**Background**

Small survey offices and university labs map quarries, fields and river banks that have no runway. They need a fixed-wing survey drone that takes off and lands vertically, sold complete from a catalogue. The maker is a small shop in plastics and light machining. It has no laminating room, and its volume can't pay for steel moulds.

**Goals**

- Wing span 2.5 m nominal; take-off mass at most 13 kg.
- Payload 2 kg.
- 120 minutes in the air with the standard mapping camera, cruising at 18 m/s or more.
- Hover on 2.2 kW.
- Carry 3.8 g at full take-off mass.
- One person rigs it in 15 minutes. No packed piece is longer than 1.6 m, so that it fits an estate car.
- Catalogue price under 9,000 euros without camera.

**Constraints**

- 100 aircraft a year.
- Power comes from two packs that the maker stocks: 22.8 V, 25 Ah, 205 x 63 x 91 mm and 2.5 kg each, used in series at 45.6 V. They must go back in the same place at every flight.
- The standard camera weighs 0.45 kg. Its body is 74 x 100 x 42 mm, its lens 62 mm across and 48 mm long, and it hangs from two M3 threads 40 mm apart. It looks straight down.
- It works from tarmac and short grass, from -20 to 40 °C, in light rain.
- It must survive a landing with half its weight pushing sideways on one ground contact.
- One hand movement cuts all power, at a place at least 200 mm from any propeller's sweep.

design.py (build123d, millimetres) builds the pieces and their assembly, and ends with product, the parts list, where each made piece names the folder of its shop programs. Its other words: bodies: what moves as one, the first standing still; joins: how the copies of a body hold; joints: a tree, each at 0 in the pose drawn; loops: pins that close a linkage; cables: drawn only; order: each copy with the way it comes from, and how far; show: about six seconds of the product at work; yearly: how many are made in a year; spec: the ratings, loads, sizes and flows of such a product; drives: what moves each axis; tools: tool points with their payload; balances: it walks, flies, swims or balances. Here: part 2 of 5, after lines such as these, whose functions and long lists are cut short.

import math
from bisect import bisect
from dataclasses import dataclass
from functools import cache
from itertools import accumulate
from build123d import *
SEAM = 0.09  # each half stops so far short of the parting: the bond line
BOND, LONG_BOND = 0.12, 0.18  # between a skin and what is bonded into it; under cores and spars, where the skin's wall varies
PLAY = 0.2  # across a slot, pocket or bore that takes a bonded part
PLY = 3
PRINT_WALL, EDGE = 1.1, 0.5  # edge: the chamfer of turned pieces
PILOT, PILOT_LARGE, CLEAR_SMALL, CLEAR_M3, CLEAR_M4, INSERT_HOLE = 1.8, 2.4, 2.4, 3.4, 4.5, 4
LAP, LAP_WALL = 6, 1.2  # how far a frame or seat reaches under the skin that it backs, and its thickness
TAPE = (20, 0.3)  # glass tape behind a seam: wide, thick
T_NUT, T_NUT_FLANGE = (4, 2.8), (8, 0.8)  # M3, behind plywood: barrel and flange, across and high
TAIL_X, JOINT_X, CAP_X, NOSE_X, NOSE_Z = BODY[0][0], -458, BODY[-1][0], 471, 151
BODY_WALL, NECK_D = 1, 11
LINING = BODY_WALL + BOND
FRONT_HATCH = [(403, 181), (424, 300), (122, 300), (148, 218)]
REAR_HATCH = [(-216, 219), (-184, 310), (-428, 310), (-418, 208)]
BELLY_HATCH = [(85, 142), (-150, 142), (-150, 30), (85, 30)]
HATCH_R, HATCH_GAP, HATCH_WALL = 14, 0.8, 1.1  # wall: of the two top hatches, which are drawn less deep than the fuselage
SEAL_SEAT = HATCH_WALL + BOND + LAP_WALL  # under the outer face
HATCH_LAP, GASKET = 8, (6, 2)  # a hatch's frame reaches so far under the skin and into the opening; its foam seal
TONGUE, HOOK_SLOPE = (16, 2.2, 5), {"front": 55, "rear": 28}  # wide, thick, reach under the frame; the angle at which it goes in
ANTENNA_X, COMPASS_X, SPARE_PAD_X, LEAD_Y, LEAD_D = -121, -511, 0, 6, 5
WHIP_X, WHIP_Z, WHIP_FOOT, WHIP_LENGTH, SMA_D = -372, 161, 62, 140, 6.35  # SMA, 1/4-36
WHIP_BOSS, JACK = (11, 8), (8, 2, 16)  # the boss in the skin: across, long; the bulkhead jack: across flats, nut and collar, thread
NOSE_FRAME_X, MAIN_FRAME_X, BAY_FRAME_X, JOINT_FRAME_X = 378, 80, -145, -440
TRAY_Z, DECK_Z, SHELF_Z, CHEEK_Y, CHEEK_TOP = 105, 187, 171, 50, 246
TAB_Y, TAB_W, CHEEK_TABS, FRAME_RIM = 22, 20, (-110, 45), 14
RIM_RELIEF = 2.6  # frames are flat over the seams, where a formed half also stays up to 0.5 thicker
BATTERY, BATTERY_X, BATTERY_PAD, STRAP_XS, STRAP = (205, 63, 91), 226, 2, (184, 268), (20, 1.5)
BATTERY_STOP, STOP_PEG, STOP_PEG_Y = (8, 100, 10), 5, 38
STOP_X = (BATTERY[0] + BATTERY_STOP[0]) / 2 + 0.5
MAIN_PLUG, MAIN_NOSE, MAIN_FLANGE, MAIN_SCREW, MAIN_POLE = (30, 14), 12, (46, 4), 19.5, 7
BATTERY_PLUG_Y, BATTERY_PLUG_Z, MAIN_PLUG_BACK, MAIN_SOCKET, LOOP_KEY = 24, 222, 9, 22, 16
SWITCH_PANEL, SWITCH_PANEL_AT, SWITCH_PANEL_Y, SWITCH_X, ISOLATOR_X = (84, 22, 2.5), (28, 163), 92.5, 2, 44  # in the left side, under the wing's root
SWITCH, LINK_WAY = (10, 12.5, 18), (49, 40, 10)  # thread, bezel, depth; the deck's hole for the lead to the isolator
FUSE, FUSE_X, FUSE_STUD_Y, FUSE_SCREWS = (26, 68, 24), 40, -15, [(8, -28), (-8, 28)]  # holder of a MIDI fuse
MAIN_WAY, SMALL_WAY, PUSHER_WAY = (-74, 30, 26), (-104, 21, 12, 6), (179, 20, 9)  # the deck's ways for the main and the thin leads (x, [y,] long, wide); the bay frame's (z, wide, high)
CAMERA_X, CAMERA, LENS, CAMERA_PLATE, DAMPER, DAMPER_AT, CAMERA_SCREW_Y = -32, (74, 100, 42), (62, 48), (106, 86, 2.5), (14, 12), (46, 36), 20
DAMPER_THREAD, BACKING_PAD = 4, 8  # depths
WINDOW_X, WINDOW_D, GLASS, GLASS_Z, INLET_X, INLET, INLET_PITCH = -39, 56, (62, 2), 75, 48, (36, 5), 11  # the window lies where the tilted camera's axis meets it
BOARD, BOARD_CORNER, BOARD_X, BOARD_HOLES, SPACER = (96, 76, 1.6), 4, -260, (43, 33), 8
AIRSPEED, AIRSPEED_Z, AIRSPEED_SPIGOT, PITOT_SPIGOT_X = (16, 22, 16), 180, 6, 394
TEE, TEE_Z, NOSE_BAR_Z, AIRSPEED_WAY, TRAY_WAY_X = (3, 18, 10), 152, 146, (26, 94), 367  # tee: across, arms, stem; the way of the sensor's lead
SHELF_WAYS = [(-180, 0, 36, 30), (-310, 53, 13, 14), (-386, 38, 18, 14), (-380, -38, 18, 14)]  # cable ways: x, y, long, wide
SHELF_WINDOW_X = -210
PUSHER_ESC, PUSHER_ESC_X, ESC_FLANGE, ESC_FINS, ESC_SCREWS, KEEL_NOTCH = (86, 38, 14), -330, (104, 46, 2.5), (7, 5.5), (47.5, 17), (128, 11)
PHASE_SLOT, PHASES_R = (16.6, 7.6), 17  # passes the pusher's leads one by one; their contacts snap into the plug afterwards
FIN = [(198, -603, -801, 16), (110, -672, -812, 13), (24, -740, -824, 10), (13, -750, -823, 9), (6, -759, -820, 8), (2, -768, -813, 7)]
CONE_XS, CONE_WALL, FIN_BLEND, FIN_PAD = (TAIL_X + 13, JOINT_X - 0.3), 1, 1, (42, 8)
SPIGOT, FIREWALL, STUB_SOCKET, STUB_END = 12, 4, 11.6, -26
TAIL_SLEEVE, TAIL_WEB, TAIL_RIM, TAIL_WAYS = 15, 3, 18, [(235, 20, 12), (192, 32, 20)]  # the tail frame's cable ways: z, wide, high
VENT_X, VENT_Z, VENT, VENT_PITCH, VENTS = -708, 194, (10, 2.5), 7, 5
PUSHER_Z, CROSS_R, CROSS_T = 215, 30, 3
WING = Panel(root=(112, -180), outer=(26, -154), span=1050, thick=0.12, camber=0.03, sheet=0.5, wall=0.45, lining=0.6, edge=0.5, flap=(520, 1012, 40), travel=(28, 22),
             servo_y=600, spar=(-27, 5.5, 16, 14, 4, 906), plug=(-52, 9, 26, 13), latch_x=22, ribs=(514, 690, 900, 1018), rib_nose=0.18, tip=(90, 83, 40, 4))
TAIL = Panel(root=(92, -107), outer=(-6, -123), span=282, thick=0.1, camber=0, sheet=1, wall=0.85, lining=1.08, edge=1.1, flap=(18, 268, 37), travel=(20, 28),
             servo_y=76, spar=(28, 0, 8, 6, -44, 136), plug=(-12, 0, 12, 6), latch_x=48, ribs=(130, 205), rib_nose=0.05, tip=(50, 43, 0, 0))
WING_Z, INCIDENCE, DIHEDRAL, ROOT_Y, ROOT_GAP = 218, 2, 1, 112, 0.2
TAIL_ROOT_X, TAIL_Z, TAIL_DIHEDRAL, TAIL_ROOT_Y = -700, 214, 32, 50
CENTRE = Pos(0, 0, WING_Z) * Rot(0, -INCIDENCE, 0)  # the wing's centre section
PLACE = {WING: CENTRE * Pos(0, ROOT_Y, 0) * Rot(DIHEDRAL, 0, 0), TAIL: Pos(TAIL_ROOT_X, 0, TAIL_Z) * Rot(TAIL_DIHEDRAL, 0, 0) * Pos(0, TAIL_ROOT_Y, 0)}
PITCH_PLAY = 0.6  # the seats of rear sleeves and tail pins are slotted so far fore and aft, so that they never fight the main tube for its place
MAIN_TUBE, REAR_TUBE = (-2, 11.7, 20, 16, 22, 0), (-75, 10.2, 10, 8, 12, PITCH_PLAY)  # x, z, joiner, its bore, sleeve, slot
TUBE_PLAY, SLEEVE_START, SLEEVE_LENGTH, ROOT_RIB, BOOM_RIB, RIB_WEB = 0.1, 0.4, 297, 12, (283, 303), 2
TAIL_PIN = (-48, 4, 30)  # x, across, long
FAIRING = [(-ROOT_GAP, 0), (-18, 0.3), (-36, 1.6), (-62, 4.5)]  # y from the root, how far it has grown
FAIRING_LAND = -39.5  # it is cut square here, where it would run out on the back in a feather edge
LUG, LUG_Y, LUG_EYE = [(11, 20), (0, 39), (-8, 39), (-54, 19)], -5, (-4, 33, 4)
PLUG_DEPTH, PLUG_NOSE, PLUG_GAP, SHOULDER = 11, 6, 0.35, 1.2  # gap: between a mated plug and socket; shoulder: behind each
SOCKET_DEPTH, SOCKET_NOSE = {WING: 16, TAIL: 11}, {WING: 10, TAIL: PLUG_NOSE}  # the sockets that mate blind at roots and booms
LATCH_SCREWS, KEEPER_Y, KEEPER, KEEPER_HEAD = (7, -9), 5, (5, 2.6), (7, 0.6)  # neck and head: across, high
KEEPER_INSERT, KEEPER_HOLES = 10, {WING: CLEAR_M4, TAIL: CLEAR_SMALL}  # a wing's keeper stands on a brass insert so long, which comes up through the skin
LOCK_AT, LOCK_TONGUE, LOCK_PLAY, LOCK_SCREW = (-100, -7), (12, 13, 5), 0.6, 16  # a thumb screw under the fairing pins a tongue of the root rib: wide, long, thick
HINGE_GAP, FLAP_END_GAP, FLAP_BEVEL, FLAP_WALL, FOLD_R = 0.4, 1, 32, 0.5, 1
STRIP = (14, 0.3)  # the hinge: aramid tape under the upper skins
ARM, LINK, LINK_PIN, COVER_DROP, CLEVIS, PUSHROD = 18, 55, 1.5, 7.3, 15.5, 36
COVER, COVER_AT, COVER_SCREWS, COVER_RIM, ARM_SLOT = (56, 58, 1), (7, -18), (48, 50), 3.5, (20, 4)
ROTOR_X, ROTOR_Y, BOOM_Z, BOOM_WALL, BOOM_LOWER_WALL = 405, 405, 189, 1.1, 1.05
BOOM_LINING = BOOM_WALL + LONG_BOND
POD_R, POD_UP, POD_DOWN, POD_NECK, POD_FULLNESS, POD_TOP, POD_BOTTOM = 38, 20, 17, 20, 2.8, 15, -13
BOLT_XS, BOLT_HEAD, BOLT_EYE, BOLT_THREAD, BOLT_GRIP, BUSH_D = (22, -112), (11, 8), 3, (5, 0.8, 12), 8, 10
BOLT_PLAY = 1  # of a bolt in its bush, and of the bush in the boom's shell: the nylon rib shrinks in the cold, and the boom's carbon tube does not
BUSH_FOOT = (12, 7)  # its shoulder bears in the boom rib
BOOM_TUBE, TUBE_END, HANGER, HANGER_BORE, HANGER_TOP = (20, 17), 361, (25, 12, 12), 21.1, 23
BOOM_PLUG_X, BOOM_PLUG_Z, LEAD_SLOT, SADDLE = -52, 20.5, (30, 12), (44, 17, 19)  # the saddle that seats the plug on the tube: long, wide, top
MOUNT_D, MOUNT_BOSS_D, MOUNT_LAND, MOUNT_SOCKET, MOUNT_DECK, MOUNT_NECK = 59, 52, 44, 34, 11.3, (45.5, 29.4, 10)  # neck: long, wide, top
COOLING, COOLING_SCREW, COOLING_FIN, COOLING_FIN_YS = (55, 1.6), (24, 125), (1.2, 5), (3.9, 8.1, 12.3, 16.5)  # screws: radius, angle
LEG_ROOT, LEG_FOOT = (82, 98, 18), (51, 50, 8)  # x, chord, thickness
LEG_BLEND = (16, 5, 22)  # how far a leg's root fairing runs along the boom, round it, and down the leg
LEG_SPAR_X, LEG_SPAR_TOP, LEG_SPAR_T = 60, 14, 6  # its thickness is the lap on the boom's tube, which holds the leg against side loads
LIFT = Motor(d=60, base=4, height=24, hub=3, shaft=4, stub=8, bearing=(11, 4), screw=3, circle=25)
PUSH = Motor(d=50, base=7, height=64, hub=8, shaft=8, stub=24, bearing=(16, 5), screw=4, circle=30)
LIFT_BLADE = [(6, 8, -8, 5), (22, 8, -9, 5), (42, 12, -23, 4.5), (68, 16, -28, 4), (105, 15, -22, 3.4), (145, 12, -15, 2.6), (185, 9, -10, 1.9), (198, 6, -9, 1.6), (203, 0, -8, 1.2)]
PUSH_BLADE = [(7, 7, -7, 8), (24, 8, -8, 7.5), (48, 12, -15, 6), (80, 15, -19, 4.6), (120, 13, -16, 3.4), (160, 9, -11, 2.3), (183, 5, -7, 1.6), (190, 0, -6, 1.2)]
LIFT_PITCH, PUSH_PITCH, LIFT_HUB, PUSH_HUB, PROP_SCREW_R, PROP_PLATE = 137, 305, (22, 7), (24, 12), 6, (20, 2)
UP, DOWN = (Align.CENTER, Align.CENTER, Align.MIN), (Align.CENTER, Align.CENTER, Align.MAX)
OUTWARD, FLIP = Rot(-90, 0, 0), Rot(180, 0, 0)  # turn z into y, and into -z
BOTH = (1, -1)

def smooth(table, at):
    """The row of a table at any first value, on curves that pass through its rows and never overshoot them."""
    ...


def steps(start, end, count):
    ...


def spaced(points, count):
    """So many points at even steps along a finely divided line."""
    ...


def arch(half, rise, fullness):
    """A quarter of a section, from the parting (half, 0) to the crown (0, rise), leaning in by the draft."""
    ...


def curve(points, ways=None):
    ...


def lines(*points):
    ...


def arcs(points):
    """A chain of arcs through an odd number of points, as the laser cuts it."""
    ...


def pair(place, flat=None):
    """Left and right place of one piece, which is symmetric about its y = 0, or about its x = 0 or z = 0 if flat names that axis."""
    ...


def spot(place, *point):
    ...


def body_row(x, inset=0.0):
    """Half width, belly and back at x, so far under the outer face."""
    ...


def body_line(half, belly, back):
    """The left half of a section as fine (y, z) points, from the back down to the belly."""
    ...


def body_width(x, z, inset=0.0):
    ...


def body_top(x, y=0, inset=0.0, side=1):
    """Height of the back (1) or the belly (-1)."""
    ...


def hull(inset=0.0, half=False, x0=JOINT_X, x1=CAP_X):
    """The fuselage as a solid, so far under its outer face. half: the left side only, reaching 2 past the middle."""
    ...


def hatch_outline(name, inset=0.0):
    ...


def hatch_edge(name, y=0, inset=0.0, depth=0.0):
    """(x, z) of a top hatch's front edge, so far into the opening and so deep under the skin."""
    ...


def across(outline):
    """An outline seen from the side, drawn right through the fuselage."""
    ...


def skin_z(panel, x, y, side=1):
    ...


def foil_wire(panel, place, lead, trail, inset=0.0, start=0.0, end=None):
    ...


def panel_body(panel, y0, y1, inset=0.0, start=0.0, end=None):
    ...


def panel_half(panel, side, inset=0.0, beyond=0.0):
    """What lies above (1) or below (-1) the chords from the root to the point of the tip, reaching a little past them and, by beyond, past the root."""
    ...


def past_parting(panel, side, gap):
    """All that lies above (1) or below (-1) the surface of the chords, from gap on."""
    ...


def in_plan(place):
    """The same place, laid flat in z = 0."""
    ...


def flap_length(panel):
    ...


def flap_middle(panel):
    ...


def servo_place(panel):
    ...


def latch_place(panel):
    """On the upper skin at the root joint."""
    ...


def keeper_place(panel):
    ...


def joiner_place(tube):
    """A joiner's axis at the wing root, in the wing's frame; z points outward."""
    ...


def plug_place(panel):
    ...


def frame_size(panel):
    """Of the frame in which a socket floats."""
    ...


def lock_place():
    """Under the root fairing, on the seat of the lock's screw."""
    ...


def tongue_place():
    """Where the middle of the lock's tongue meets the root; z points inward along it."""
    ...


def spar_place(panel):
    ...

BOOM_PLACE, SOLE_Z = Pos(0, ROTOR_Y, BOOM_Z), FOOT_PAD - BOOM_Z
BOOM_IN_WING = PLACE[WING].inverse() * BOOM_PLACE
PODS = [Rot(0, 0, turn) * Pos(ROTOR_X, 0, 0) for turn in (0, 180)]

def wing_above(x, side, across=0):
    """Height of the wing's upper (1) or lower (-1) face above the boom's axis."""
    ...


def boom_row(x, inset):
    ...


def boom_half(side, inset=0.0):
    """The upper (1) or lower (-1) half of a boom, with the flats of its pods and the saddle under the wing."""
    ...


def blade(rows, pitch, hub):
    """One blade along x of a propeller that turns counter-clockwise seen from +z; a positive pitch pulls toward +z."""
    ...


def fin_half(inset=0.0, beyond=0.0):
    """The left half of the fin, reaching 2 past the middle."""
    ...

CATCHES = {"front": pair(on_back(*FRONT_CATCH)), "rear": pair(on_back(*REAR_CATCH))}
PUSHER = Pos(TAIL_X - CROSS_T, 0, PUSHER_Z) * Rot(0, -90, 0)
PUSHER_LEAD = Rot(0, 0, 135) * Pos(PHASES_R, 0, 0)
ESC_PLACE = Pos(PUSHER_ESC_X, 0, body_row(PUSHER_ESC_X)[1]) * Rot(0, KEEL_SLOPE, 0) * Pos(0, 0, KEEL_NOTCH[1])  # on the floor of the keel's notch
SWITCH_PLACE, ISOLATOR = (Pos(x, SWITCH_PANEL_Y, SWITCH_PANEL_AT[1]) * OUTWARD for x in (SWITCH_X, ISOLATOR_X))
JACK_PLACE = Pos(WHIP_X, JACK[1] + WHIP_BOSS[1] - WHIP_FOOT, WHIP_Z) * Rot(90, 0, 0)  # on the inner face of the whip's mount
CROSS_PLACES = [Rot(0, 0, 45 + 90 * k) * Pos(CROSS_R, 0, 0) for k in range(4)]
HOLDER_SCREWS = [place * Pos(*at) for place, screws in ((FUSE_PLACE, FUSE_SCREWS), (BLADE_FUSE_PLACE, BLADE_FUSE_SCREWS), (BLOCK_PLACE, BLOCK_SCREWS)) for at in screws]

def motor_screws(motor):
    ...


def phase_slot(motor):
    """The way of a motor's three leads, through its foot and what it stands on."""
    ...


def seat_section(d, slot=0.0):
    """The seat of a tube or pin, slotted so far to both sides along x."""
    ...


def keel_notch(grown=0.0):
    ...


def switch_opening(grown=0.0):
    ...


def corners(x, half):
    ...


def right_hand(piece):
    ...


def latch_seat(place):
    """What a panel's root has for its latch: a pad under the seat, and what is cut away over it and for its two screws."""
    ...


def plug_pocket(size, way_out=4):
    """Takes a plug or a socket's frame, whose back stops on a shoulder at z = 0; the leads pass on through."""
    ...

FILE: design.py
@cache
def make_root_fairing_left():
    """Wing stub on the fuselage, in the wing's frame: it carries the sleeves, the socket, the latch, the lock and the lifting lug."""
    lead, trail = WING.root
    sections = [(y, smooth(FAIRING[::-1], y)[0]) for y in steps(FAIRING[0][0], FAIRING[-1][0], 6)]
    pad, room = latch_seat(latch_place(WING))
    (wide, long, thick), socket_back = LOCK_TONGUE, SOCKET_DEPTH[WING] + PLUG_GAP
    with BuildPart() as fairing:
        add(Solid.make_loft([foil_wire(WING, Pos(0, y, 0), lead + grown, trail - 4 * grown, -grown) for y, grown in sections]))
        add(Solid.make_loft([foil_wire(WING, Pos(0, y, 0), lead, trail, PRINT_WALL, 0.015, 0.94) for y in (FAIRING[-1][0] - 1, -RIB_WEB)]), mode=Mode.SUBTRACT)
        add(pad)
        for tube in (MAIN_TUBE, REAR_TUBE):
            with Locations(joiner_place(tube) * Pos(0, 0, -1)):
                Cylinder(tube[4] / 2 + tube[5] + 1.8, 16, align=DOWN)
        with Locations(plug_place(WING) * Pos(0, 0, -1)):
            Box(*(side + 3 for side in frame_size(WING)), socket_back + SHOULDER - 1, align=DOWN)
        with Locations(tongue_place() * Pos(0, 0, 1)):
            Box(wide + 5, thick + 10, long + 2, align=UP)
        with Locations(lock_place()):
            Cylinder(INSERT_HOLE + 0.5, INSERT_HOLE, align=UP)
        with BuildSketch(Plane.XZ.offset(-LUG_Y)) as lug:
            Polygon(*[(x, max(z, skin_z(WING, x, 0) - 0.8)) for x, z in LUG], (-20, skin_z(WING, -20, 0) - 0.8), align=None)
            fillet(lug.vertices().sort_by(Axis.Y)[-2:], 5)
            with Locations(LUG_EYE[:2]):
                Circle(LUG_EYE[2] / 2, mode=Mode.SUBTRACT)
        extrude(amount=1.5, both=True)
        add(room, mode=Mode.SUBTRACT)
        for tube in (MAIN_TUBE, REAR_TUBE):
            extrude(joiner_place(tube) * seat_section(tube[4] + PLAY, tube[5]), 75, both=True, mode=Mode.SUBTRACT)
        add(plug_place(WING) * Pos(0, 0, -socket_back) * plug_pocket(frame_size(WING)), mode=Mode.SUBTRACT)
        with Locations(tongue_place()):
            Box(wide + 2 * LOCK_PLAY, thick + 2 * LOCK_PLAY, 2 * (long + LOCK_PLAY), mode=Mode.SUBTRACT)
        with Locations(lock_place()):
            Cylinder(INSERT_HOLE / 2, LOCK_SCREW, mode=Mode.SUBTRACT)
            Cylinder(CLEAR_M3 / 2, LOCK_SCREW + 1, align=UP, mode=Mode.SUBTRACT)
        add(PLACE[WING].inverse() * hull(-BOND, True, -230, 140), mode=Mode.SUBTRACT)
        split(bisect_by=Plane.ZX.offset(FAIRING_LAND))
    return fairing.part


def make_root_fairing_right():
    return right_hand(make_root_fairing_left())


# ================================================================ tail cone
def cone_plug(inset=0.0, beyond=0.0):
    """The left half of cone and fin, reaching by beyond past their three open ends."""
    with BuildPart() as plug:
        add(hull(inset, True, CONE_XS[0] - beyond, CONE_XS[1] + beyond))
        add(fin_half(inset, beyond))
        if inset:
            split(bisect_by=Plane.ZX)
        root = [edge for edge in plug.edges() if edge.length > 100 and 2 < edge.center().Y < FIN[0][3] and FIN[1][0] < edge.center().Z < FIN[0][0]]
        fillet(root, FIN_BLEND + inset)
    return plug.part


def tail_vents():
    with BuildSketch() as vents:
        with Locations((VENT_X, VENT_Z)), GridLocations(VENT_PITCH, 0, VENTS, 1):
            SlotOverall(*VENT, rotation=125)
    return vents.sketch


def tail_holes():
    """For the stub's socket and the servo's lead: place and diameter."""
    return [(PLACE[TAIL] * spar_place(TAIL), STUB_SOCKET + 0.4), (PLACE[TAIL] * plug_place(TAIL), LEAD_D)]


@cache
def tail_shell():
    with BuildPart() as shell:
        add(cone_plug())
        add(cone_plug(CONE_WALL, 1), mode=Mode.SUBTRACT)
        split(bisect_by=Plane((0, SEAM, 0), z_dir=(0, 1, 0)))
        extrude(Plane.XZ * tail_vents(), 50, both=True, mode=Mode.SUBTRACT)
        for place, d in tail_holes():
            with Locations(place):
                Cylinder(d / 2, TAIL_ROOT_Y - 20, align=DOWN, mode=Mode.SUBTRACT)
    return shell.part


def make_tail_cone_left():
    with BuildPart() as side:
        add(tail_shell())
        with Locations((COMPASS_X, LEAD_Y, body_top(COMPASS_X))):
            Cylinder(LEAD_D / 2, 10, mode=Mode.SUBTRACT)
    return side.part


def make_tail_cone_right():
    return right_hand(tail_shell())


def make_joint_ring():
    """Bonded half into the fuselage and half into the tail cone"""
    with BuildPart() as ring:
        add(hull(LINING, False, JOINT_X - 4, JOINT_X + SPIGOT))
        add(hull(CONE_WALL + BOND, False, JOINT_X - SPIGOT, CONE_XS[1]))
        add(hull(LINING + 1.2, False, JOINT_X - SPIGOT - 1, JOINT_X + SPIGOT + 1), mode=Mode.SUBTRACT)
    return ring.part


def make_firewall():
    """Closes the cone and carries the pusher on four bosses."""
    end, lining = CONE_XS[0] - 0.2, CONE_WALL + LONG_BOND
    with BuildPart() as cap:
        add(hull(0, False, TAIL_X, end))
        add(hull(lining, False, end - 3, end + SPIGOT))
        add(hull(lining + 1.4, False, TAIL_X + FIREWALL, end + SPIGOT + 1), mode=Mode.SUBTRACT)
        with Locations(*[PUSHER * place * Pos(0, 0, -CROSS_T) for place in CROSS_PLACES]):
            Cone(3, 5, end - TAIL_X - 1, align=DOWN)
            with Locations((-4, 0)):
                Box(8, 6, end - TAIL_X - 4, align=DOWN)
            Cylinder(INSERT_HOLE / 2, 5, align=DOWN, mode=Mode.SUBTRACT)
            Cylinder(CLEAR_M3 / 2, 7, align=DOWN, mode=Mode.SUBTRACT)
        with Locations(PUSHER):  # the motor's screw heads, its leads and its cooling air
            Cylinder(6, 20, mode=Mode.SUBTRACT)
            with Locations(*motor_screws(PUSH)):
                Cylinder(4, 20, mode=Mode.SUBTRACT)
        with BuildSketch(PUSHER):  # the leads' slot is open to the two holes beside it
            add(phase_slot(PUSH))
            with Locations(PUSHER_LEAD * Pos(-PHASE_SLOT[1] / 2, 0)):
                Rectangle(PHASE_SLOT[1], PUSH.circle / math.sqrt(2))
        extrude(amount=10, both=True, mode=Mode.SUBTRACT)
    return cap.part


@cache
def make_tail_stub_left():
    """In the tail panel's frame. Its socket reaches through the cone's skin into the tail frame."""
    pad, room = latch_seat(latch_place(TAIL))
    with BuildPart() as stub:
        add(panel_body(TAIL, -36, -ROOT_GAP))
        add(panel_body(TAIL, -38, -RIB_WEB, PRINT_WALL, 0.03, 0.88), mode=Mode.SUBTRACT)
        add(pad)
        with Locations(Pos(TAIL_PIN[0], -1, 0) * OUTWARD):
            Cylinder(TAIL_PIN[1] / 2 + PITCH_PLAY + 1.8, TAIL_PIN[2] - ROOT_RIB + 2, align=DOWN)
        with Locations(plug_place(TAIL) * Pos(0, 0, -1)):
            Box(*(side + 3 for side in frame_size(TAIL)), SOCKET_DEPTH[TAIL] - 1, align=DOWN)
        add(PLACE[TAIL].inverse() * hull(-BOND, True, TAIL_X + 10, -580), mode=Mode.SUBTRACT)
        with Locations(spar_place(TAIL) * Pos(0, 0, -1)):
            Cylinder(STUB_SOCKET / 2, -1 - STUB_END, align=DOWN)
        split(bisect_by=Plane(PLACE[TAIL].inverse() * Pos(0, SEAM, TAIL_Z) * OUTWARD))
        add(room, mode=Mode.SUBTRACT)
        with Locations(spar_place(TAIL)):
            Cylinder((TAIL.spar[2] + PLAY) / 2, 1 - TAIL.spar[4], align=DOWN, mode=Mode.SUBTRACT)
        extrude(Pos(TAIL_PIN[0], 0, 0) * OUTWARD * seat_section(TAIL_PIN[1] + PLAY, PITCH_PLAY), -TAIL_PIN[2], mode=Mode.SUBTRACT)
        with Locations(plug_place(TAIL)):
            Box(*(side + PLAY for side in frame_size(TAIL)), 30, mode=Mode.SUBTRACT)
    return stub.part


def make_tail_stub_right():
    return right_hand(make_tail_stub_left())


def make_tail_frame():
    """A flanged bulkhead whose V takes both tail spars and carries their moment across"""
    spars = pair(PLACE[TAIL] * spar_place(TAIL))
    x = spars[0].position.X
    with BuildPart() as bulkhead:
        with BuildSketch(Plane.YZ.offset(x)):
            with Locations((0, TAIL_Z)):
                Rectangle(120, 120)
            for z, wide, high in TAIL_WAYS:
                with Locations((0, z)):
                    SlotOverall(wide, high, mode=Mode.SUBTRACT)
        extrude(amount=TAIL_WEB / 2, both=True)
        with Locations(*spars):
            Cylinder(TAIL_SLEEVE / 2, TAIL_ROOT_Y - 2, align=DOWN)
    with BuildPart() as frame:
        with Locations((x, 0, TAIL_Z)):
            Box(TAIL_RIM, 110, 110)
        add(under_skin(frame.part, x - TAIL_RIM, x + TAIL_RIM, bulkhead.part, CONE_WALL + LONG_BOND), mode=Mode.REPLACE)
        with Locations(*spars):
            Cylinder((TAIL.spar[2] + PLAY) / 2, EDGE - TAIL.spar[4], align=DOWN, mode=Mode.SUBTRACT)
            Cylinder((STUB_SOCKET + PLAY) / 2, PLAY - STUB_END, align=DOWN, mode=Mode.SUBTRACT)
    return frame.part


# ================================================================ wing and tail skins
def skin_cuts(panel, side):
    """What is routed out of a skin, in plan."""
    with BuildSketch() as cuts:
        with Locations(in_plan(flap_middle(panel)) * Pos(HINGE_GAP, 0)):
            RectangleRounded(panel.flap[2] + 8, flap_length(panel) + 2 * FLAP_END_GAP, 1.6, align=(Align.MAX, Align.CENTER))
        if side < 0:
            with Locations(in_plan(servo_place(panel) * Pos(*COVER_AT, -COVER_DROP))):
                RectangleRounded(COVER[0] + 0.8, COVER[1] + 0.8, 4.4)
            if panel is WING:
                with Locations(in_plan(BOOM_IN_WING * Pos(BOOM_PLUG_X, 0, wing_above(BOOM_PLUG_X, side)))):
                    RectangleRounded(*(side + 1.4 for side in frame_size(WING)), 1.6)
    return cuts.sketch


def skin_holes(panel, side):
    """Places and sizes of what is drilled: for the latch's keeper, and for the bushes of the boom's bolts."""
    bushes = [(Pos(spot(BOOM_IN_WING, x, 0, wing_above(x, side))), (BUSH_D if side > 0 else BUSH_FOOT[0]) + 0.5) for x in BOLT_XS]
    return bushes * (panel is WING) + [(keeper_place(panel), KEEPER_HOLES[panel])] * (side > 0)


@cache
def panel_skin(panel, side):
    """In one piece from the root to the point of the tip."""
    with BuildPart() as skin:
        add(panel_half(panel, side))
        add(panel_half(panel, side, panel.wall, 1), mode=Mode.SUBTRACT)
        add(past_parting(panel, side, SEAM), mode=Mode.INTERSECT)
        extrude(skin_cuts(panel, side), 40, both=True, mode=Mode.SUBTRACT)
        for place, d in skin_holes(panel, side):
            with Locations(place):
                Cylinder(d / 2, 8, rotation=(0, 0, 45), mode=Mode.SUBTRACT)
    return skin.part


def make_wing_upper_skin_left():
    return panel_skin(WING, 1)


def make_wing_upper_skin_right():
    return right_hand(panel_skin(WING, 1))


def make_wing_lower_skin_left():
    return panel_skin(WING, -1)


def make_wing_lower_skin_right():
    return right_hand(panel_skin(WING, -1))


def make_tail_upper_skin_left():
    return panel_skin(TAIL, 1)


def make_tail_upper_skin_right():
    return right_hand(panel_skin(TAIL, 1))


def make_tail_lower_skin_left():
    return panel_skin(TAIL, -1)


def make_tail_lower_skin_right():
    return right_hand(panel_skin(TAIL, -1))


def flap_outline(panel):
    """Corners (x, z) of a control surface's section: at the hinge, where its round trailing edge begins and ends, at the heel, and atop its nose, which is bevelled for the down travel."""
    top, radius = flap_middle(panel).position, FOLD_R
    z = lambda x, side: round(skin_z(panel, top.X + x, top.Y, side) - top.Z, 1)
    rear, nose = radius - panel.flap[2], Vector(-HINGE_GAP, -2 * STRIP[1])
    centre, front = Vector(rear, (z(rear, 1) + z(rear, -1)) / 2), Vector(-HINGE_GAP, STRIP[1] / 2 + FLAP_WALL)
    heel = Vector(nose.X - (nose.Y - z(-6, -1)) * math.tan(math.radians(FLAP_BEVEL)), z(-6, -1))
    touch = lambda point, side: centre + (point - centre).normalized().rotate(Axis.Z, side * math.degrees(math.acos(radius / (point - centre).length))) * radius
    return [front, touch(front, 1), touch(heel, -1), heel, nose]


def flap_folds(panel):
    """Along the outside of its skin: the three flats, and the angle and radius of the two folds between them."""
    front, upper, lower, heel, nose = flap_outline(panel)
    top, bottom, bevel = upper - front, heel - lower, nose - heel
    edge_turn, heel_turn = top.get_angle(bottom), bottom.get_angle(bevel)
    short = FOLD_R * math.tan(math.radians(heel_turn / 2))
    return [top.length, bottom.length - short, bevel.length - short], [(edge_turn, FOLD_R), (heel_turn, FOLD_R)]


def flap(panel):
    (front, upper, *_), (flats, folds) = flap_outline(panel), flap_folds(panel)
    with BuildPart() as surface:
        with BuildSketch(Plane.XZ):
            with BuildLine():
                ends = []
                for inset in (0, FLAP_WALL):
                    run = PolarLine(front + (upper - front).normalized().rotate(Axis.Z, 90) * inset, flats[0], direction=upper - front)
                    start = run @ 0
                    for (angle, radius), flat in zip(folds, flats[1:]):
                        fold = JernArc(run @ 1, run % 1, radius - inset, angle)
                        run = PolarLine(fold @ 1, flat, direction=fold % 1)
                    ends.append((start, run @ 1))
                for outside, inside in zip(*ends):
                    Line(outside, inside)
            make_face()
        extrude(amount=flap_length(panel) / 2, both=True)
    return surface.part


def flap_core_section(panel):
    """A wedge that leaves room for the hinge tape under the skin's front edge."""
    front, upper, lower, heel, nose = flap_outline(panel)
    top = heel + (nose - heel) * ((front.Y - STRIP[1] - heel.Y) / (nose.Y - heel.Y))
    with BuildSketch() as section:
        Polygon(top, upper, lower, heel, align=None)
        offset(amount=-FLAP_WALL - BOND / 2, kind=Kind.INTERSECTION)
    return section.sketch


def flap_core(panel):
    with BuildPart() as core:
        extrude(Plane.XZ * flap_core_section(panel), flap_length(panel) / 2, both=True)
    return core.part


def make_aileron_core():
    return flap_core(WING)


def make_ruddervator_core():
    return flap_core(TAIL)


def make_aileron():
    return flap(WING)


def make_ruddervator():
    return flap(TAIL)


# ================================================================ booms and legs
def cooling_outline(grown=0.0):
    """A disc under the motor with a tongue under the mount's neck."""
    with BuildSketch() as outline:
        Circle(COOLING[0] / 2 + grown)
        RectangleRounded(MOUNT_NECK[0] + grown, MOUNT_NECK[1] + 2 * grown, 3 + grown, align=(Align.MAX, Align.CENTER))
        fillet([v for v in outline.vertices() if -COOLING[0] / 2 < v.X < 0], 6 - grown)
    return outline.sketch


def boom_cuts(side):
    with BuildSketch() as cuts:
        with Locations(*PODS):
            if side > 0:
                Circle(MOUNT_BOSS_D / 2 + 0.3)
            else:
                add(cooling_outline(0.3))
        if side > 0:
            with Locations(*[(x, 0) for x in BOLT_XS]):
                Circle((BUSH_FOOT[0] + BOLT_PLAY) / 2)
            with Locations((BOOM_PLUG_X, 0)):
                RectangleRounded(*(side + 2 for side in frame_size(WING)), 1.6)
    return cuts.sketch


def make_boom_upper_shell():
    with BuildPart() as shell:
        add(boom_half(1))
        add(boom_half(1, BOOM_WALL), mode=Mode.SUBTRACT)
        split(bisect_by=Plane.XY.offset(SEAM))
        extrude(boom_cuts(1), 60, both=True, mode=Mode.SUBTRACT)
    return shell.part


def leg_row(z, inset=0.0):
    """The middle, half chord and half thickness of a leg, so far under its outer face; z from the boom's axis."""
    share = (z - POD_BOTTOM) / (SOLE_Z - POD_BOTTOM)
    x, chord, thick = (a + (b - a) * share for a, b in zip(LEG_ROOT, LEG_FOOT))
    return x, chord / 2 - 1.5 * inset, thick / 2 - inset


def leg_ring(z, inset, grown=(0, 0)):
    """(x, y) round the left half of a leg's section, from its nose to its tail."""
    middle, chord, thick = leg_row(z, inset)
    return [(middle + (chord + grown[0]) * math.cos(t), (thick + grown[1]) * math.sin(t)) for t in steps(0, math.pi, 17)]


def under_boom(x, y, inset):
    half, down, _, fullness = boom_row(x, inset)
    return Vector(x, y, -smooth(arch(half, down, fullness)[::-1], y)[0])


@cache
def boom_with_leg(inset=0.0, beyond=0.0):
    """The lower half of a boom and the blade of its leg, faired into one body that reaches by beyond past the sole."""
    def section(points):
        return Wire([curve([(p.X, s * p.Y, p.Z) for p in points], [(0, s, 0), (0, -s, 0)]) for s in BOTH])

    neck_z = POD_BOTTOM - LEG_BLEND[2]
    foot, neck = ([Vector(x, y, z) for x, y in leg_ring(z, inset)] for z in (SOLE_Z - beyond, neck_z))
    close, run_out = ([under_boom(x, y, inset + 0.4) for x, y in leg_ring(POD_BOTTOM, inset, [share * size for size in LEG_BLEND])] for share in (0.8, 1))
    corner = [end + (near - end) * 5 for near, end in zip(close, run_out)]  # where the boom's tangent meets the leg
    fairing = [section([a * (1 - t) ** 2 + b * 2 * t * (1 - t) + c * t ** 2 for a, b, c in zip(neck, corner, run_out)]) for t in steps(0, 1, 6)]
    low, high = section(foot), section([Vector(p.X, p.Y, -1) for p in run_out])
    skins = [Shell.make_loft(wires) for wires in ([low, fairing[0]], fairing, [fairing[-1], high])]
    with BuildPart() as body:
        add(boom_half(-1, inset))
        add(Solid(Shell([Face(low), *[face for skin in skins for face in skin.faces()], Face(high)])))
    return body.part


@cache
def make_boom_lower_shell_left():
    """One side of the boom's underside and of its leg; each boom has a left and a right one."""
    with BuildPart() as shell:
        add(boom_with_leg())
        add(boom_with_leg(BOOM_LOWER_WALL, 1), mode=Mode.SUBTRACT)
        split(bisect_by=Plane.XY.offset(-SEAM), keep=Keep.BOTTOM)
        split(bisect_by=Plane.ZX.offset(SEAM))
        extrude(boom_cuts(-1), 60, both=True, mode=Mode.SUBTRACT)
    return shell.part


def make_boom_lower_shell_right():
    return right_hand(make_boom_lower_shell_left())


def make_leg_spar():
    """Stands across the leg from its sole up, and rings the boom's tube, to which it takes the landing load; all three shells are bonded to it"""
    faces = [LEG_SPAR_X + s * LEG_SPAR_T / 2 for s in BOTH]

    def boom_width(z):
        rows = [boom_row(x, BOOM_LOWER_WALL + LONG_BOND + (z > 0) * (BOOM_WALL - BOOM_LOWER_WALL)) for x in faces]
        return min(smooth([(h, y) for y, h in arch(half, up if z > 0 else down, fullness)[:115]], abs(z))[0] for half, down, up, fullness in rows)

    def leg_width(z):
        middle, chord, thick = leg_row(z, BOOM_LINING)
        return min(thick * math.sqrt(1 - ((x - middle) / chord) ** 2) for x in faces)

    neck = 2 - boom_row(LEG_SPAR_X, BOOM_LINING)[1]
    above, below = ([(boom_width(z), z) for z in heights] for heights in (steps(LEG_SPAR_TOP, 0, 3), steps(0, neck, 7)))
    blade = [(leg_width(z), z) for z in steps(neck - PLY, SOLE_Z, 9)]
    with BuildSketch() as outline:
        add(Face(Wire([*arcs(above), *arcs(below), *lines(below[-1], blade[0]), *arcs(blade), *lines(blade[-1], (0, SOLE_Z), (0, LEG_SPAR_TOP), above[0])])))
        mirror(about=Plane.YZ)
        Circle((BOOM_TUBE[0] + PLAY) / 2, mode=Mode.SUBTRACT)
    return plate(outline.sketch, LEG_SPAR_T)


# ================================================================ drives, bought
def motor_base(motor):
    """Foot and bearing tube; the leads come out through the foot."""
    outside, width = motor.bearing
    top = motor.height - motor.hub - 3
    with BuildPart() as base:
        Cylinder(motor.d / 2 - 1, motor.base, align=UP)
        chamfer(base.edges().sort_by(Axis.Z)[0], 1.5)
        with Locations(*motor_screws(motor)):
            Cylinder(motor.screw, motor.base + 1.5, align=UP)
            Cylinder(motor.screw / 2, motor.base + 1.5, align=UP, mode=Mode.SUBTRACT)
        Cylinder(outside / 2 + 2, top, align=UP)
        Cylinder(outside / 2 - 1.5, top, align=UP, mode=Mode.SUBTRACT)
        Cylinder(outside / 2, width + 1.5, align=UP, mode=Mode.SUBTRACT)
        with Locations((0, 0, top)):
            Cylinder(outside / 2, width, align=DOWN, mode=Mode.SUBTRACT)
        extrude(phase_slot(motor), motor.base, mode=Mode.SUBTRACT)
    return base.part


def bearing_heights(motor):
    return 1.5, motor.height - motor.hub - 3 - motor.bearing[1]


def motor_stator(motor):
    """Twelve wound teeth on a laminated ring."""
    bore, tips, low, high = motor.bearing[0] / 2 + 2, motor.d / 2 - 4, motor.base + 3, motor.height - motor.hub - 4
    with BuildPart() as stator:
        with BuildSketch(Plane.XY.offset(low)):
            Circle(tips)
            Circle(tips - 1.2, mode=Mode.SUBTRACT)
            with PolarLocations(tips, 12, 15):
                Rectangle(5, 2, mode=Mode.SUBTRACT)
            Circle(tips / 2 + 1)
            with PolarLocations(0.75 * tips - 0.5, 12):
                Rectangle(tips / 2, 3)
            Circle(bore, mode=Mode.SUBTRACT)
        extrude(amount=high - low)
        with Locations((0, 0, (low + high) / 2)), PolarLocations(0.75 * tips, 12):
            Box(tips / 2 - 4, tips / 4 + 0.5, high - low + 2)
    return stator.part


def motor_bell(motor):
    """Five-spoked bell with its fourteen magnets, the shaft and its clip."""
    r, rim, low = motor.d / 2, motor.height - motor.hub, motor.base + 0.5
    with BuildPart() as bell:
        with BuildSketch(Plane.XZ):
            Polygon((0, 0.6), (motor.shaft / 2 + 1, 0.6), (motor.shaft / 2 + 1, 1.4), (motor.shaft / 2, 1.4), (motor.shaft / 2, rim - 2.8), (9, rim - 2.8), (12, rim - 1.5),
                    (r - 1.5, rim - 2), (r - 1.5, low), (r, low), (r, rim - 1), (r - 1, rim), (12, rim + 2), (11, motor.height), (motor.shaft / 2, motor.height),
                    (motor.shaft / 2, motor.height + motor.stub - 0.5), (motor.shaft / 2 - 0.5, motor.height + motor.stub), (0, motor.height + motor.stub), align=None)
        revolve(axis=Axis.Z)
        with Locations((0, 0, (low + rim) / 2 - 0.5)), PolarLocations(r - 2.5, 14):
            Box(2.4, r / 3.4, rim - low - 6)
        with BuildSketch(Plane.XY.offset(rim - 2.6)) as windows:
            Circle(r - 4.5)
            Circle(14, mode=Mode.SUBTRACT)
            with PolarLocations(r / 2, 5):
                Rectangle(r, 9, mode=Mode.SUBTRACT)
            fillet(windows.vertices(), 1.5)
        extrude(amount=8, mode=Mode.SUBTRACT)
        if motor is LIFT:
            with Locations((0, 0, motor.height)), PolarLocations(PROP_SCREW_R, 4):
                Cylinder(1.5, 7, align=DOWN, mode=Mode.SUBTRACT)
    return bell.part


def motor_bearing(motor):
    with BuildPart() as bearing:
        Cylinder(motor.bearing[0] / 2, motor.bearing[1], align=UP)
        Cylinder(motor.shaft / 2 + 0.02, motor.bearing[1], align=UP, mode=Mode.SUBTRACT)
    return bearing.part


def propeller(rows, pitch, hub, motor):
    one = blade(rows, pitch, hub[1])
    with BuildPart() as prop:
        Cylinder(hub[0] / 2, hub[1], align=UP)
        with PolarLocations(0, 2):
            add(one)
        Cylinder(motor.shaft / 2 + 0.05, 40, mode=Mode.SUBTRACT)
        if motor is LIFT:
            with PolarLocations(PROP_SCREW_R, 2, 90):
                Cylinder(1.55, 40, mode=Mode.SUBTRACT)
    return prop.part


@cache
def make_propeller_ccw():
    return propeller(LIFT_BLADE, LIFT_PITCH, LIFT_HUB, LIFT)


def make_propeller_cw():
    return right_hand(make_propeller_ccw())


def make_pusher_propeller():
    """Its leading edges face the motor, so it pushes toward -z; it turns counter-clockwise seen from its nut, which that tightens."""
    return propeller(PUSH_BLADE, -PUSH_PITCH, PUSH_HUB, PUSH)


def make_satellite_antenna():
    with BuildPart() as puck:
        Cylinder(24, 15, align=UP)
        fillet(puck.edges().sort_by(Axis.Z)[-1], 8)
        fillet(puck.edges().sort_by(Axis.Z)[0], 2)
        with Locations((0, 0, 9)), PolarLocations(19, 4, 45):  # the recesses of its four screws
            Cylinder(2.2, 6, align=UP, mode=Mode.SUBTRACT)
    return puck.part


def make_compass():
    with BuildPart() as puck:
        with BuildSketch() as outline:
            RegularPolygon(24, 8, rotation=22.5)
            fillet(outline.vertices(), 8)
        extrude(amount=17)
        chamfer(puck.edges().group_by(Axis.Z)[-1], 3)
    return puck.part


def make_whip():
    with BuildPart() as whip:
        with BuildSketch(Plane.XZ):
            Polygon((SMA_D / 2, 0), (6, 0), (6, 45), (5, 50), (3.8, WHIP_LENGTH - 3), (2, WHIP_LENGTH), (0, WHIP_LENGTH), (0, 7), (SMA_D / 2, 7), align=None)
        revolve(axis=Axis.Z)
    return whip.part


# ================================================================ frames and decks
def plate(outline, thickness):
    """A flat piece, the same to both sides of z = 0."""
    with BuildPart() as flat:
        extrude(outline, thickness / 2, both=True)
    return flat.part


def frame_face(x, inset, count):
    rows = [body_row(x + s * PLY / 2, inset) for s in BOTH]
    points = spaced(body_line(*(pick(values) for pick, values in zip((min, max, min), zip(*rows)))), count)
    return Face(Wire(arcs(points) + arcs([(-y, z) for y, z in points])))

def frame_outline(x, decks, bars, rim=FRAME_RIM):
    """A ring with cross bars (from z, to z) and two slots for the tabs of each deck."""
    with BuildSketch() as window:
        add(frame_face(x, LINING + rim, 13))
        for low, high in bars:
            with Locations((0, (low + high) / 2)):
                Rectangle(300, high - low, mode=Mode.SUBTRACT)
    _, belly, back = body_row(x, LINING + RIM_RELIEF)
    with BuildSketch() as frame:
        add(frame_face(x, LINING, 29))
        with Locations((0, round(belly, 1))):
            Rectangle(300, round(back - belly, 1), align=(Align.CENTER, Align.MIN), mode=Mode.INTERSECT)
        add(window.sketch, mode=Mode.SUBTRACT)
        with Locations(*[(s * TAB_Y, z) for s in BOTH for z in decks]):
            Rectangle(TAB_W + PLAY, PLY + PLAY, mode=Mode.SUBTRACT)
    return frame.sketch


def make_nose_frame():
    """Open at the top under the hatch; its cross bar takes the airspeed sensor's post."""
    bar_top = FRONT_HATCH[0][1] - HATCH_LAP + 1
    with BuildSketch() as frame:
        add(frame_outline(NOSE_FRAME_X, [TRAY_Z], [(0, TRAY_Z + 8), (NOSE_BAR_Z, 300)], 11))
        with Locations((0, bar_top)):
            Rectangle(200, 70, align=(Align.CENTER, Align.MIN), mode=Mode.SUBTRACT)
        with Locations((0, (NOSE_BAR_Z + bar_top) / 2)), GridLocations(70, 0, 2, 1):
            SlotOverall(40, 14, mode=Mode.SUBTRACT)
    return plate(frame.sketch, PLY)


def make_sensor_post():
    """Carries the airspeed sensor, and the hose tee below it."""
    with BuildSketch() as post, Locations((0, NOSE_BAR_Z)):
        RectangleRounded(AIRSPEED[1], AIRSPEED_Z + AIRSPEED[2] - NOSE_BAR_Z, 2, align=(Align.CENTER, Align.MIN))
    return plate(post.sketch, PLY)


def make_main_frame():
    with BuildSketch() as frame:
        add(frame_outline(MAIN_FRAME_X, [TRAY_Z, DECK_Z], [(0, TRAY_Z + 8), (DECK_Z - 8, 300)]))
        with Locations((BATTERY_PLUG_Y, BATTERY_PLUG_Z), (-BATTERY_PLUG_Y, BATTERY_PLUG_Z)):
            Rectangle(MAIN_PLUG[0] + PLAY, MAIN_PLUG[1] + PLAY, mode=Mode.SUBTRACT)
            with GridLocations(2 * MAIN_SCREW, 0, 2, 1):
                Circle((T_NUT[0] + PLAY) / 2, mode=Mode.SUBTRACT)
        with Locations((0, BATTERY_PLUG_Z + 26)):
            SlotOverall(60, 16, mode=Mode.SUBTRACT)
        with Locations(AIRSPEED_WAY):
            Circle(4, mode=Mode.SUBTRACT)
    return plate(frame.sketch, PLY)


def make_bay_frame():
    with BuildSketch() as frame:
        add(frame_outline(BAY_FRAME_X, [SHELF_Z, DECK_Z], [(SHELF_Z - 7, DECK_Z + 6)]))
        with Locations((0, PUSHER_WAY[0])):
            SlotOverall(*PUSHER_WAY[1:], mode=Mode.SUBTRACT)
    return plate(frame.sketch, PLY)


def make_joint_frame():
    return plate(frame_outline(JOINT_FRAME_X, [SHELF_Z], [(SHELF_Z - 6, SHELF_Z + 6)], 10), PLY)


def deck_outline(z, rear, front):
    """From frame to frame, out to the skin, with two tabs at each end."""
    edge = [(x, min(body_width(x, z + s * PLY / 2, LINING) for s in BOTH)) for x in steps(rear + PLY / 2, front - PLY / 2, 9)]
    other = [(x, -y) for x, y in edge]
    with BuildSketch() as deck:
        add(Face(Wire(arcs(edge) + lines(edge[-1], other[-1]) + arcs(other) + lines(other[0], edge[0]))))
        with Locations(*[((rear + front) / 2, s * TAB_Y) for s in BOTH]):
            Rectangle(front - rear + PLY, TAB_W)
    return deck.sketch


def make_battery_tray():
    with BuildSketch() as tray:
        add(deck_outline(TRAY_Z, MAIN_FRAME_X, NOSE_FRAME_X))
        with Locations(*[(x, s * (BATTERY[1] + 1.5)) for x in STRAP_XS for s in BOTH]):
            SlotOverall(STRAP[0] + 5, 3, mode=Mode.SUBTRACT)
        with Locations((BATTERY_X, 0)), GridLocations(66, 60, 3, 2):
            RectangleRounded(46, 34, 8, mode=Mode.SUBTRACT)
        with Locations(*corners(BATTERY_X, (STOP_X, STOP_PEG_Y)), (TRAY_WAY_X, AIRSPEED_WAY[0])):
            Circle((STOP_PEG + PLAY) / 2, mode=Mode.SUBTRACT)
    return plate(tray.sketch, PLY)


def make_battery_stop():
    """Pegged into the tray at each end of the packs, so that they lie in the same place at every flight; its top slopes to lead them in."""
    thick, wide, high = BATTERY_STOP
    with BuildPart() as stop:
        with BuildSketch(Plane.XZ):
            Polygon((-thick / 2, 0), (thick / 2, 0), (0, high), (1.5 - thick / 2, high), (-thick / 2, high - 3), align=None)
        extrude(amount=wide / 2, both=True)
        with GridLocations(0, 2 * STOP_PEG_Y, 1, 2):
            Cylinder(STOP_PEG / 2, PLY, align=DOWN)
        chamfer(stop.edges().group_by(Axis.Z)[0], EDGE)
    return stop.part


def deck_nuts():
    """The T-nuts on the centre deck, for what hangs under it."""
    return corners(CAMERA_X, DAMPER_AT) + [(place.position.X, place.position.Y) for place in HOLDER_SCREWS]


def make_centre_deck():
    with BuildSketch() as deck:
        add(deck_outline(DECK_Z, BAY_FRAME_X, MAIN_FRAME_X))
        with Locations(*[(x, s * CHEEK_Y) for x in CHEEK_TABS for s in BOTH]):
            Rectangle(TAB_W + PLAY, PLY + PLAY, mode=Mode.SUBTRACT)
        with Locations(*deck_nuts()):
            Circle((T_NUT[0] + PLAY) / 2, mode=Mode.SUBTRACT)
        with Locations((CAMERA_X, 0)):
            RectangleRounded(66, 70, 10, mode=Mode.SUBTRACT)
            with GridLocations(100, 138, 2, 2):
                RectangleRounded(84, 18, 8, mode=Mode.SUBTRACT)
        with Locations((FUSE_X, FUSE_STUD_Y), LINK_WAY[:2]):
            Circle(LINK_WAY[2] / 2, mode=Mode.SUBTRACT)
        with Locations((MAIN_WAY[0], 0)):
            RectangleRounded(*MAIN_WAY[1:], 5, mode=Mode.SUBTRACT)
        with Locations(*[(SMALL_WAY[0], s * SMALL_WAY[1]) for s in BOTH]):
            SlotOverall(*SMALL_WAY[2:], rotation=90, mode=Mode.SUBTRACT)
    return plate(deck.sketch, PLY)


def make_avionics_shelf():
    with BuildSketch() as shelf:
        add(deck_outline(SHELF_Z, JOINT_FRAME_X, BAY_FRAME_X))
        with Locations(*corners(BOARD_X, BOARD_HOLES)):
            Circle(CLEAR_M3 / 2, mode=Mode.SUBTRACT)
        for x, y, long, wide in SHELF_WAYS:
            with Locations((x, y)):
                RectangleRounded(long, wide, 6, mode=Mode.SUBTRACT)
        with Locations((SHELF_WINDOW_X, 0)), GridLocations(0, 116, 1, 2):
            RectangleRounded(90, 18, 8, mode=Mode.SUBTRACT)
    return plate(shelf.sketch, PLY)


def make_cheek():
    """Stands on the centre deck and carries the wing's sleeves."""
    foot = DECK_Z + PLY / 2
    with BuildSketch() as cheek:
        with Locations((BAY_FRAME_X + PLY / 2, foot)):
            Rectangle(MAIN_FRAME_X - BAY_FRAME_X - PLY, CHEEK_TOP - foot, align=Align.MIN)
        with Locations(*[(x, foot) for x in CHEEK_TABS]):
            Rectangle(TAB_W, 2 * PLY)
        for tube in (MAIN_TUBE, REAR_TUBE):
            at = spot(CENTRE, tube[0], 0, tube[1])
            with Locations((at.X, at.Z)):
                add(seat_section(tube[4] + PLAY, tube[5]), mode=Mode.SUBTRACT)
        with Locations((WING.plug[0], foot + 22)):
            RectangleRounded(34, 26, 10, mode=Mode.SUBTRACT)
        with Locations(*[(x, (foot + CHEEK_TOP) / 2) for x in CHEEK_TABS]):
            Circle(17, mode=Mode.SUBTRACT)
    return plate(cheek.sketch, PLY)


def under_skin(blank, x0, x1, solid=None, lining=LINING, wall=LAP_WALL):
    """What of a blank lies close under the skin, between two stations; where it meets solid, it keeps its whole depth."""
    with BuildPart() as room:
        add(hull(lining + wall, False, x0 - 3, x1 + 3))
        if solid:
            add(solid, mode=Mode.SUBTRACT)
    with BuildPart() as piece:
        add(blank)
        add(hull(lining, False, x0 - 2, x1 + 2), mode=Mode.INTERSECT)
        add(room.part, mode=Mode.SUBTRACT)
    return piece.part


def seam_blank(x0, x1, side):
    """A slice down the middle of the fuselage, through its back (1) or belly (-1)."""
    with BuildPart() as blank:
        with Locations(((x0 + x1) / 2, 0, sum(body_row((x0 + x1) / 2)[1:]) / 2)):
            Box(x1 - x0, TAPE[0], 130, align=UP if side > 0 else DOWN)
    return blank.part


# The fuselage's seam is backed from the nose to the joint ring: by tape, and by the hatch frames and the controller's seat where these lie on it
SEAM_ENDS = (JOINT_X + SPIGOT + 0.5, NOSE_X - 18)
SPINE_TAPE, KEEL_TAPE = (hatch_edge("rear", 0, -HATCH_LAP)[0] + 1, FRONT_HATCH[2][0] + 0.5), (BELLY_HATCH[0][0] + 1, SEAM_ENDS[1])


def make_spine_tape():
    with BuildPart() as tape:
        add(under_skin(seam_blank(*SPINE_TAPE, 1), *SPINE_TAPE, wall=TAPE[1]))
        with Locations((ANTENNA_X, LEAD_Y, body_top(ANTENNA_X))):
            Cylinder(LEAD_D / 2, 12, mode=Mode.SUBTRACT)
    return tape.part


def make_keel_tape():
    return under_skin(seam_blank(*KEEL_TAPE, -1), *KEEL_TAPE, wall=TAPE[1])


def make_controller_seat():
    """Lines the keel's notch; the pusher's controller is screwed to its floor."""
    x0, x1 = SEAM_ENDS[0], BELLY_HATCH[1][0] - 1
    screws = [ESC_PLACE * Pos(x, y, 0) for x, y in corners(0, ESC_SCREWS)]
    with BuildPart() as blank:
        add(seam_blank(x0, x1, -1))
        add(across(keel_notch(LAP)))
    with BuildPart() as seat:
        add(under_skin(blank.part, x0, x1, across(keel_notch(LAP_WALL + 0.4))))
        with Locations(*screws):
            Cylinder(3.5, 8, align=UP)
        add(across(keel_notch()), mode=Mode.SUBTRACT)
        with Locations(*screws):
            Cylinder(PILOT_LARGE / 2, 20, mode=Mode.SUBTRACT)
        with BuildSketch(ESC_PLACE):
            RectangleRounded(PUSHER_ESC[0] + 1, PUSHER_ESC[1] + 1, 3.5)
        extrude(amount=10, both=True, mode=Mode.SUBTRACT)
    return seat.part


def make_switch_panel():
    """Closes its opening in the left side, a little below the skin; it carries the safety switch and the isolator."""
    (x, _), (long, _, thick) = SWITCH_PANEL_AT, SWITCH_PANEL
    screws = [ISOLATOR * Pos(s * MAIN_SCREW, 0, 0) for s in BOTH]
    with BuildPart() as blank:
        extrude(Plane.XZ.offset(thick - SWITCH_PANEL_Y) * switch_opening(LAP), -10)
    with BuildPart() as panel:
        add(under_skin(blank.part, x - long / 2 - LAP, x + long / 2 + LAP, across(switch_opening(LAP_WALL))))
        with Locations(*screws):
            Cylinder(3.5, 7, align=DOWN)
        extrude(Plane.XZ.offset(-SWITCH_PANEL_Y) * switch_opening(), -10, mode=Mode.SUBTRACT)
        with Locations(*screws):
            Cylinder(PILOT_LARGE / 2, 20, mode=Mode.SUBTRACT)
        with Locations(ISOLATOR):
            Box(MAIN_PLUG[0] + 2 * PLAY, MAIN_PLUG[1] + 2 * PLAY, 20, mode=Mode.SUBTRACT)
        with Locations(SWITCH_PLACE):
            Cylinder(SWITCH[0] / 2 + PLAY, 20, mode=Mode.SUBTRACT)
    return panel.part


def make_whip_mount():
    """Bonded inside the skin; its boss comes out through it and gives the jack's nut a flat seat."""
    with BuildPart() as mount:
        with Locations(JACK_PLACE):
            Box(24, 15, 12, align=UP)
        add(hull(LINING, False, WHIP_X - 30, WHIP_X + 30), mode=Mode.INTERSECT)
        with Locations(JACK_PLACE):
            Cylinder(WHIP_BOSS[0] / 2, WHIP_BOSS[1], align=UP)
            Cylinder((SMA_D + PLAY) / 2, 30, mode=Mode.SUBTRACT)
    return mount.part


def hatch_span(name):
    """From where to where a top hatch's frame reaches along the seam."""
    return (FRONT_HATCH[2][0], SEAM_ENDS[1]) if name == "front" else (SEAM_ENDS[0], REAR_HATCH[1][0])


def hatch_ring(name, outer, inner):
    with BuildSketch() as ring:
        add(hatch_outline(name, outer))
        add(hatch_outline(name, inner), mode=Mode.SUBTRACT)
    return across(ring.sketch)


def hatch_frame(name):
    """Bonded under the rim of a top hatch's opening, and stepped down inside it to a flange for the seal, with two ears for the screws."""
    x0, x1 = hatch_span(name)
    seam = (hatch_edge(name)[0] + LAP, x1) if name == "front" else (x0, REAR_HATCH[2][0] + 1)
    with BuildPart() as ears:
        with BuildSketch(*CATCHES[name]), Locations((-5, 0)):
            SlotOverall(20, 10)
        extrude(amount=-8)
    with BuildPart() as room:
        add(hull(SEAL_SEAT + LAP_WALL, False, x0 - 4, x1 + 4))
        add(ears.part, mode=Mode.SUBTRACT)
    with BuildPart() as recess:
        add(across(hatch_outline(name)))
        add(hull(SEAL_SEAT, False, x0 - 3, x1 + 3), mode=Mode.SUBTRACT)
        with Locations(*CATCHES[name]):
            Cylinder(4, 12, mode=Mode.SUBTRACT)
    with BuildPart() as frame:
        add(hatch_ring(name, -HATCH_LAP, HATCH_LAP))
        add(seam_blank(*seam, 1))
        add(ears.part)
        add(under_skin(frame.part, x0, x1, across(hatch_outline(name, -1.5)), BODY_WALL + LONG_BOND), mode=Mode.REPLACE)
        add(room.part, mode=Mode.SUBTRACT)
        add(recess.part, mode=Mode.SUBTRACT)
        with Locations(*CATCHES[name]):
            Cylinder(INSERT_HOLE / 2, 2 * (LINING + 4.1), mode=Mode.SUBTRACT)
            Cylinder(CLEAR_M3 / 2, 20, mode=Mode.SUBTRACT)
    return frame.part


def make_front_hatch_frame():
    return hatch_frame("front")


def make_rear_hatch_frame():
    return hatch_frame("rear")


def hatch_seal(name):
    """Foam tape on the frame's flange, at its free thickness: the hatch squeezes it by a third."""
    x0, x1 = hatch_span(name)
    with BuildPart() as seal:
        add(hatch_ring(name, HATCH_LAP - GASKET[0] - 0.6, HATCH_LAP - 0.6))
        add(hull(SEAL_SEAT - GASKET[1], False, x0 - 2, x1 + 2), mode=Mode.INTERSECT)
        add(hull(SEAL_SEAT, False, x0 - 3, x1 + 3), mode=Mode.SUBTRACT)
    return seal.part


def hook_point(name):
    """The lower edge of the frame's flange, where the hatch's tongue bears."""
    return Vector(*hatch_edge(name, TONGUE[0] / 2, HATCH_LAP, SEAL_SEAT + LAP_WALL + 0.1))


def hatch_tongue(name):
    """Bonded under the hatch's front; it slopes down under the frame's flange and draws the hatch onto the seal."""
    (wide, thick, reach), edge = TONGUE, hook_point(name)
    along, under = (Vector(1, 0).rotate(Axis.Z, -HOOK_SLOPE[name] - turn) for turn in (0, 90))
    heel = Vector(edge.X - 24, body_top(edge.X - 24, wide / 2, SEAL_SEAT))
    with BuildPart() as tongue:
        with BuildSketch(Plane.XZ):
            Polygon(edge + along * reach, edge - along * 14, heel + Vector(0, 8), heel, edge + under * (thick + 1) - along * 2, edge + along * reach + under * thick, align=None)
        extrude(amount=wide / 2, both=True)
        add(hull(HATCH_WALL + BOND, False, heel.X - 5, edge.X + 15), mode=Mode.INTERSECT)
    return tongue.part


def make_front_hatch_tongue():
    return hatch_tongue("front")


def make_rear_hatch_tongue():
    return hatch_tongue("rear")


def make_backing_pad():
    """Behind the skin at the belly latch and its keeper."""
    with BuildPart() as pad:
        with BuildSketch():
            RectangleRounded(2 * LATCH_SCREWS[0] + 7, 6, 2)
            with GridLocations(LATCH_SCREWS[0], 0, 3, 1):
                Circle(PILOT / 2, mode=Mode.SUBTRACT)
        extrude(amount=-BACKING_PAD)
    return pad.part


def make_window_ring():
    with BuildPart() as ring:
        with Locations((WINDOW_X, 0, GLASS_Z + GLASS[1] + 1)):
            Cylinder(GLASS[0] / 2 + 3, 14, align=DOWN)
            Cylinder(WINDOW_D / 2, 14, align=DOWN, mode=Mode.SUBTRACT)
            Cylinder(GLASS[0] / 2 + PLAY, GLASS[1] + 1, align=DOWN, mode=Mode.SUBTRACT)
        add(hull(LINING, False, WINDOW_X - 45, WINDOW_X + 45), mode=Mode.INTERSECT)
    return ring.part
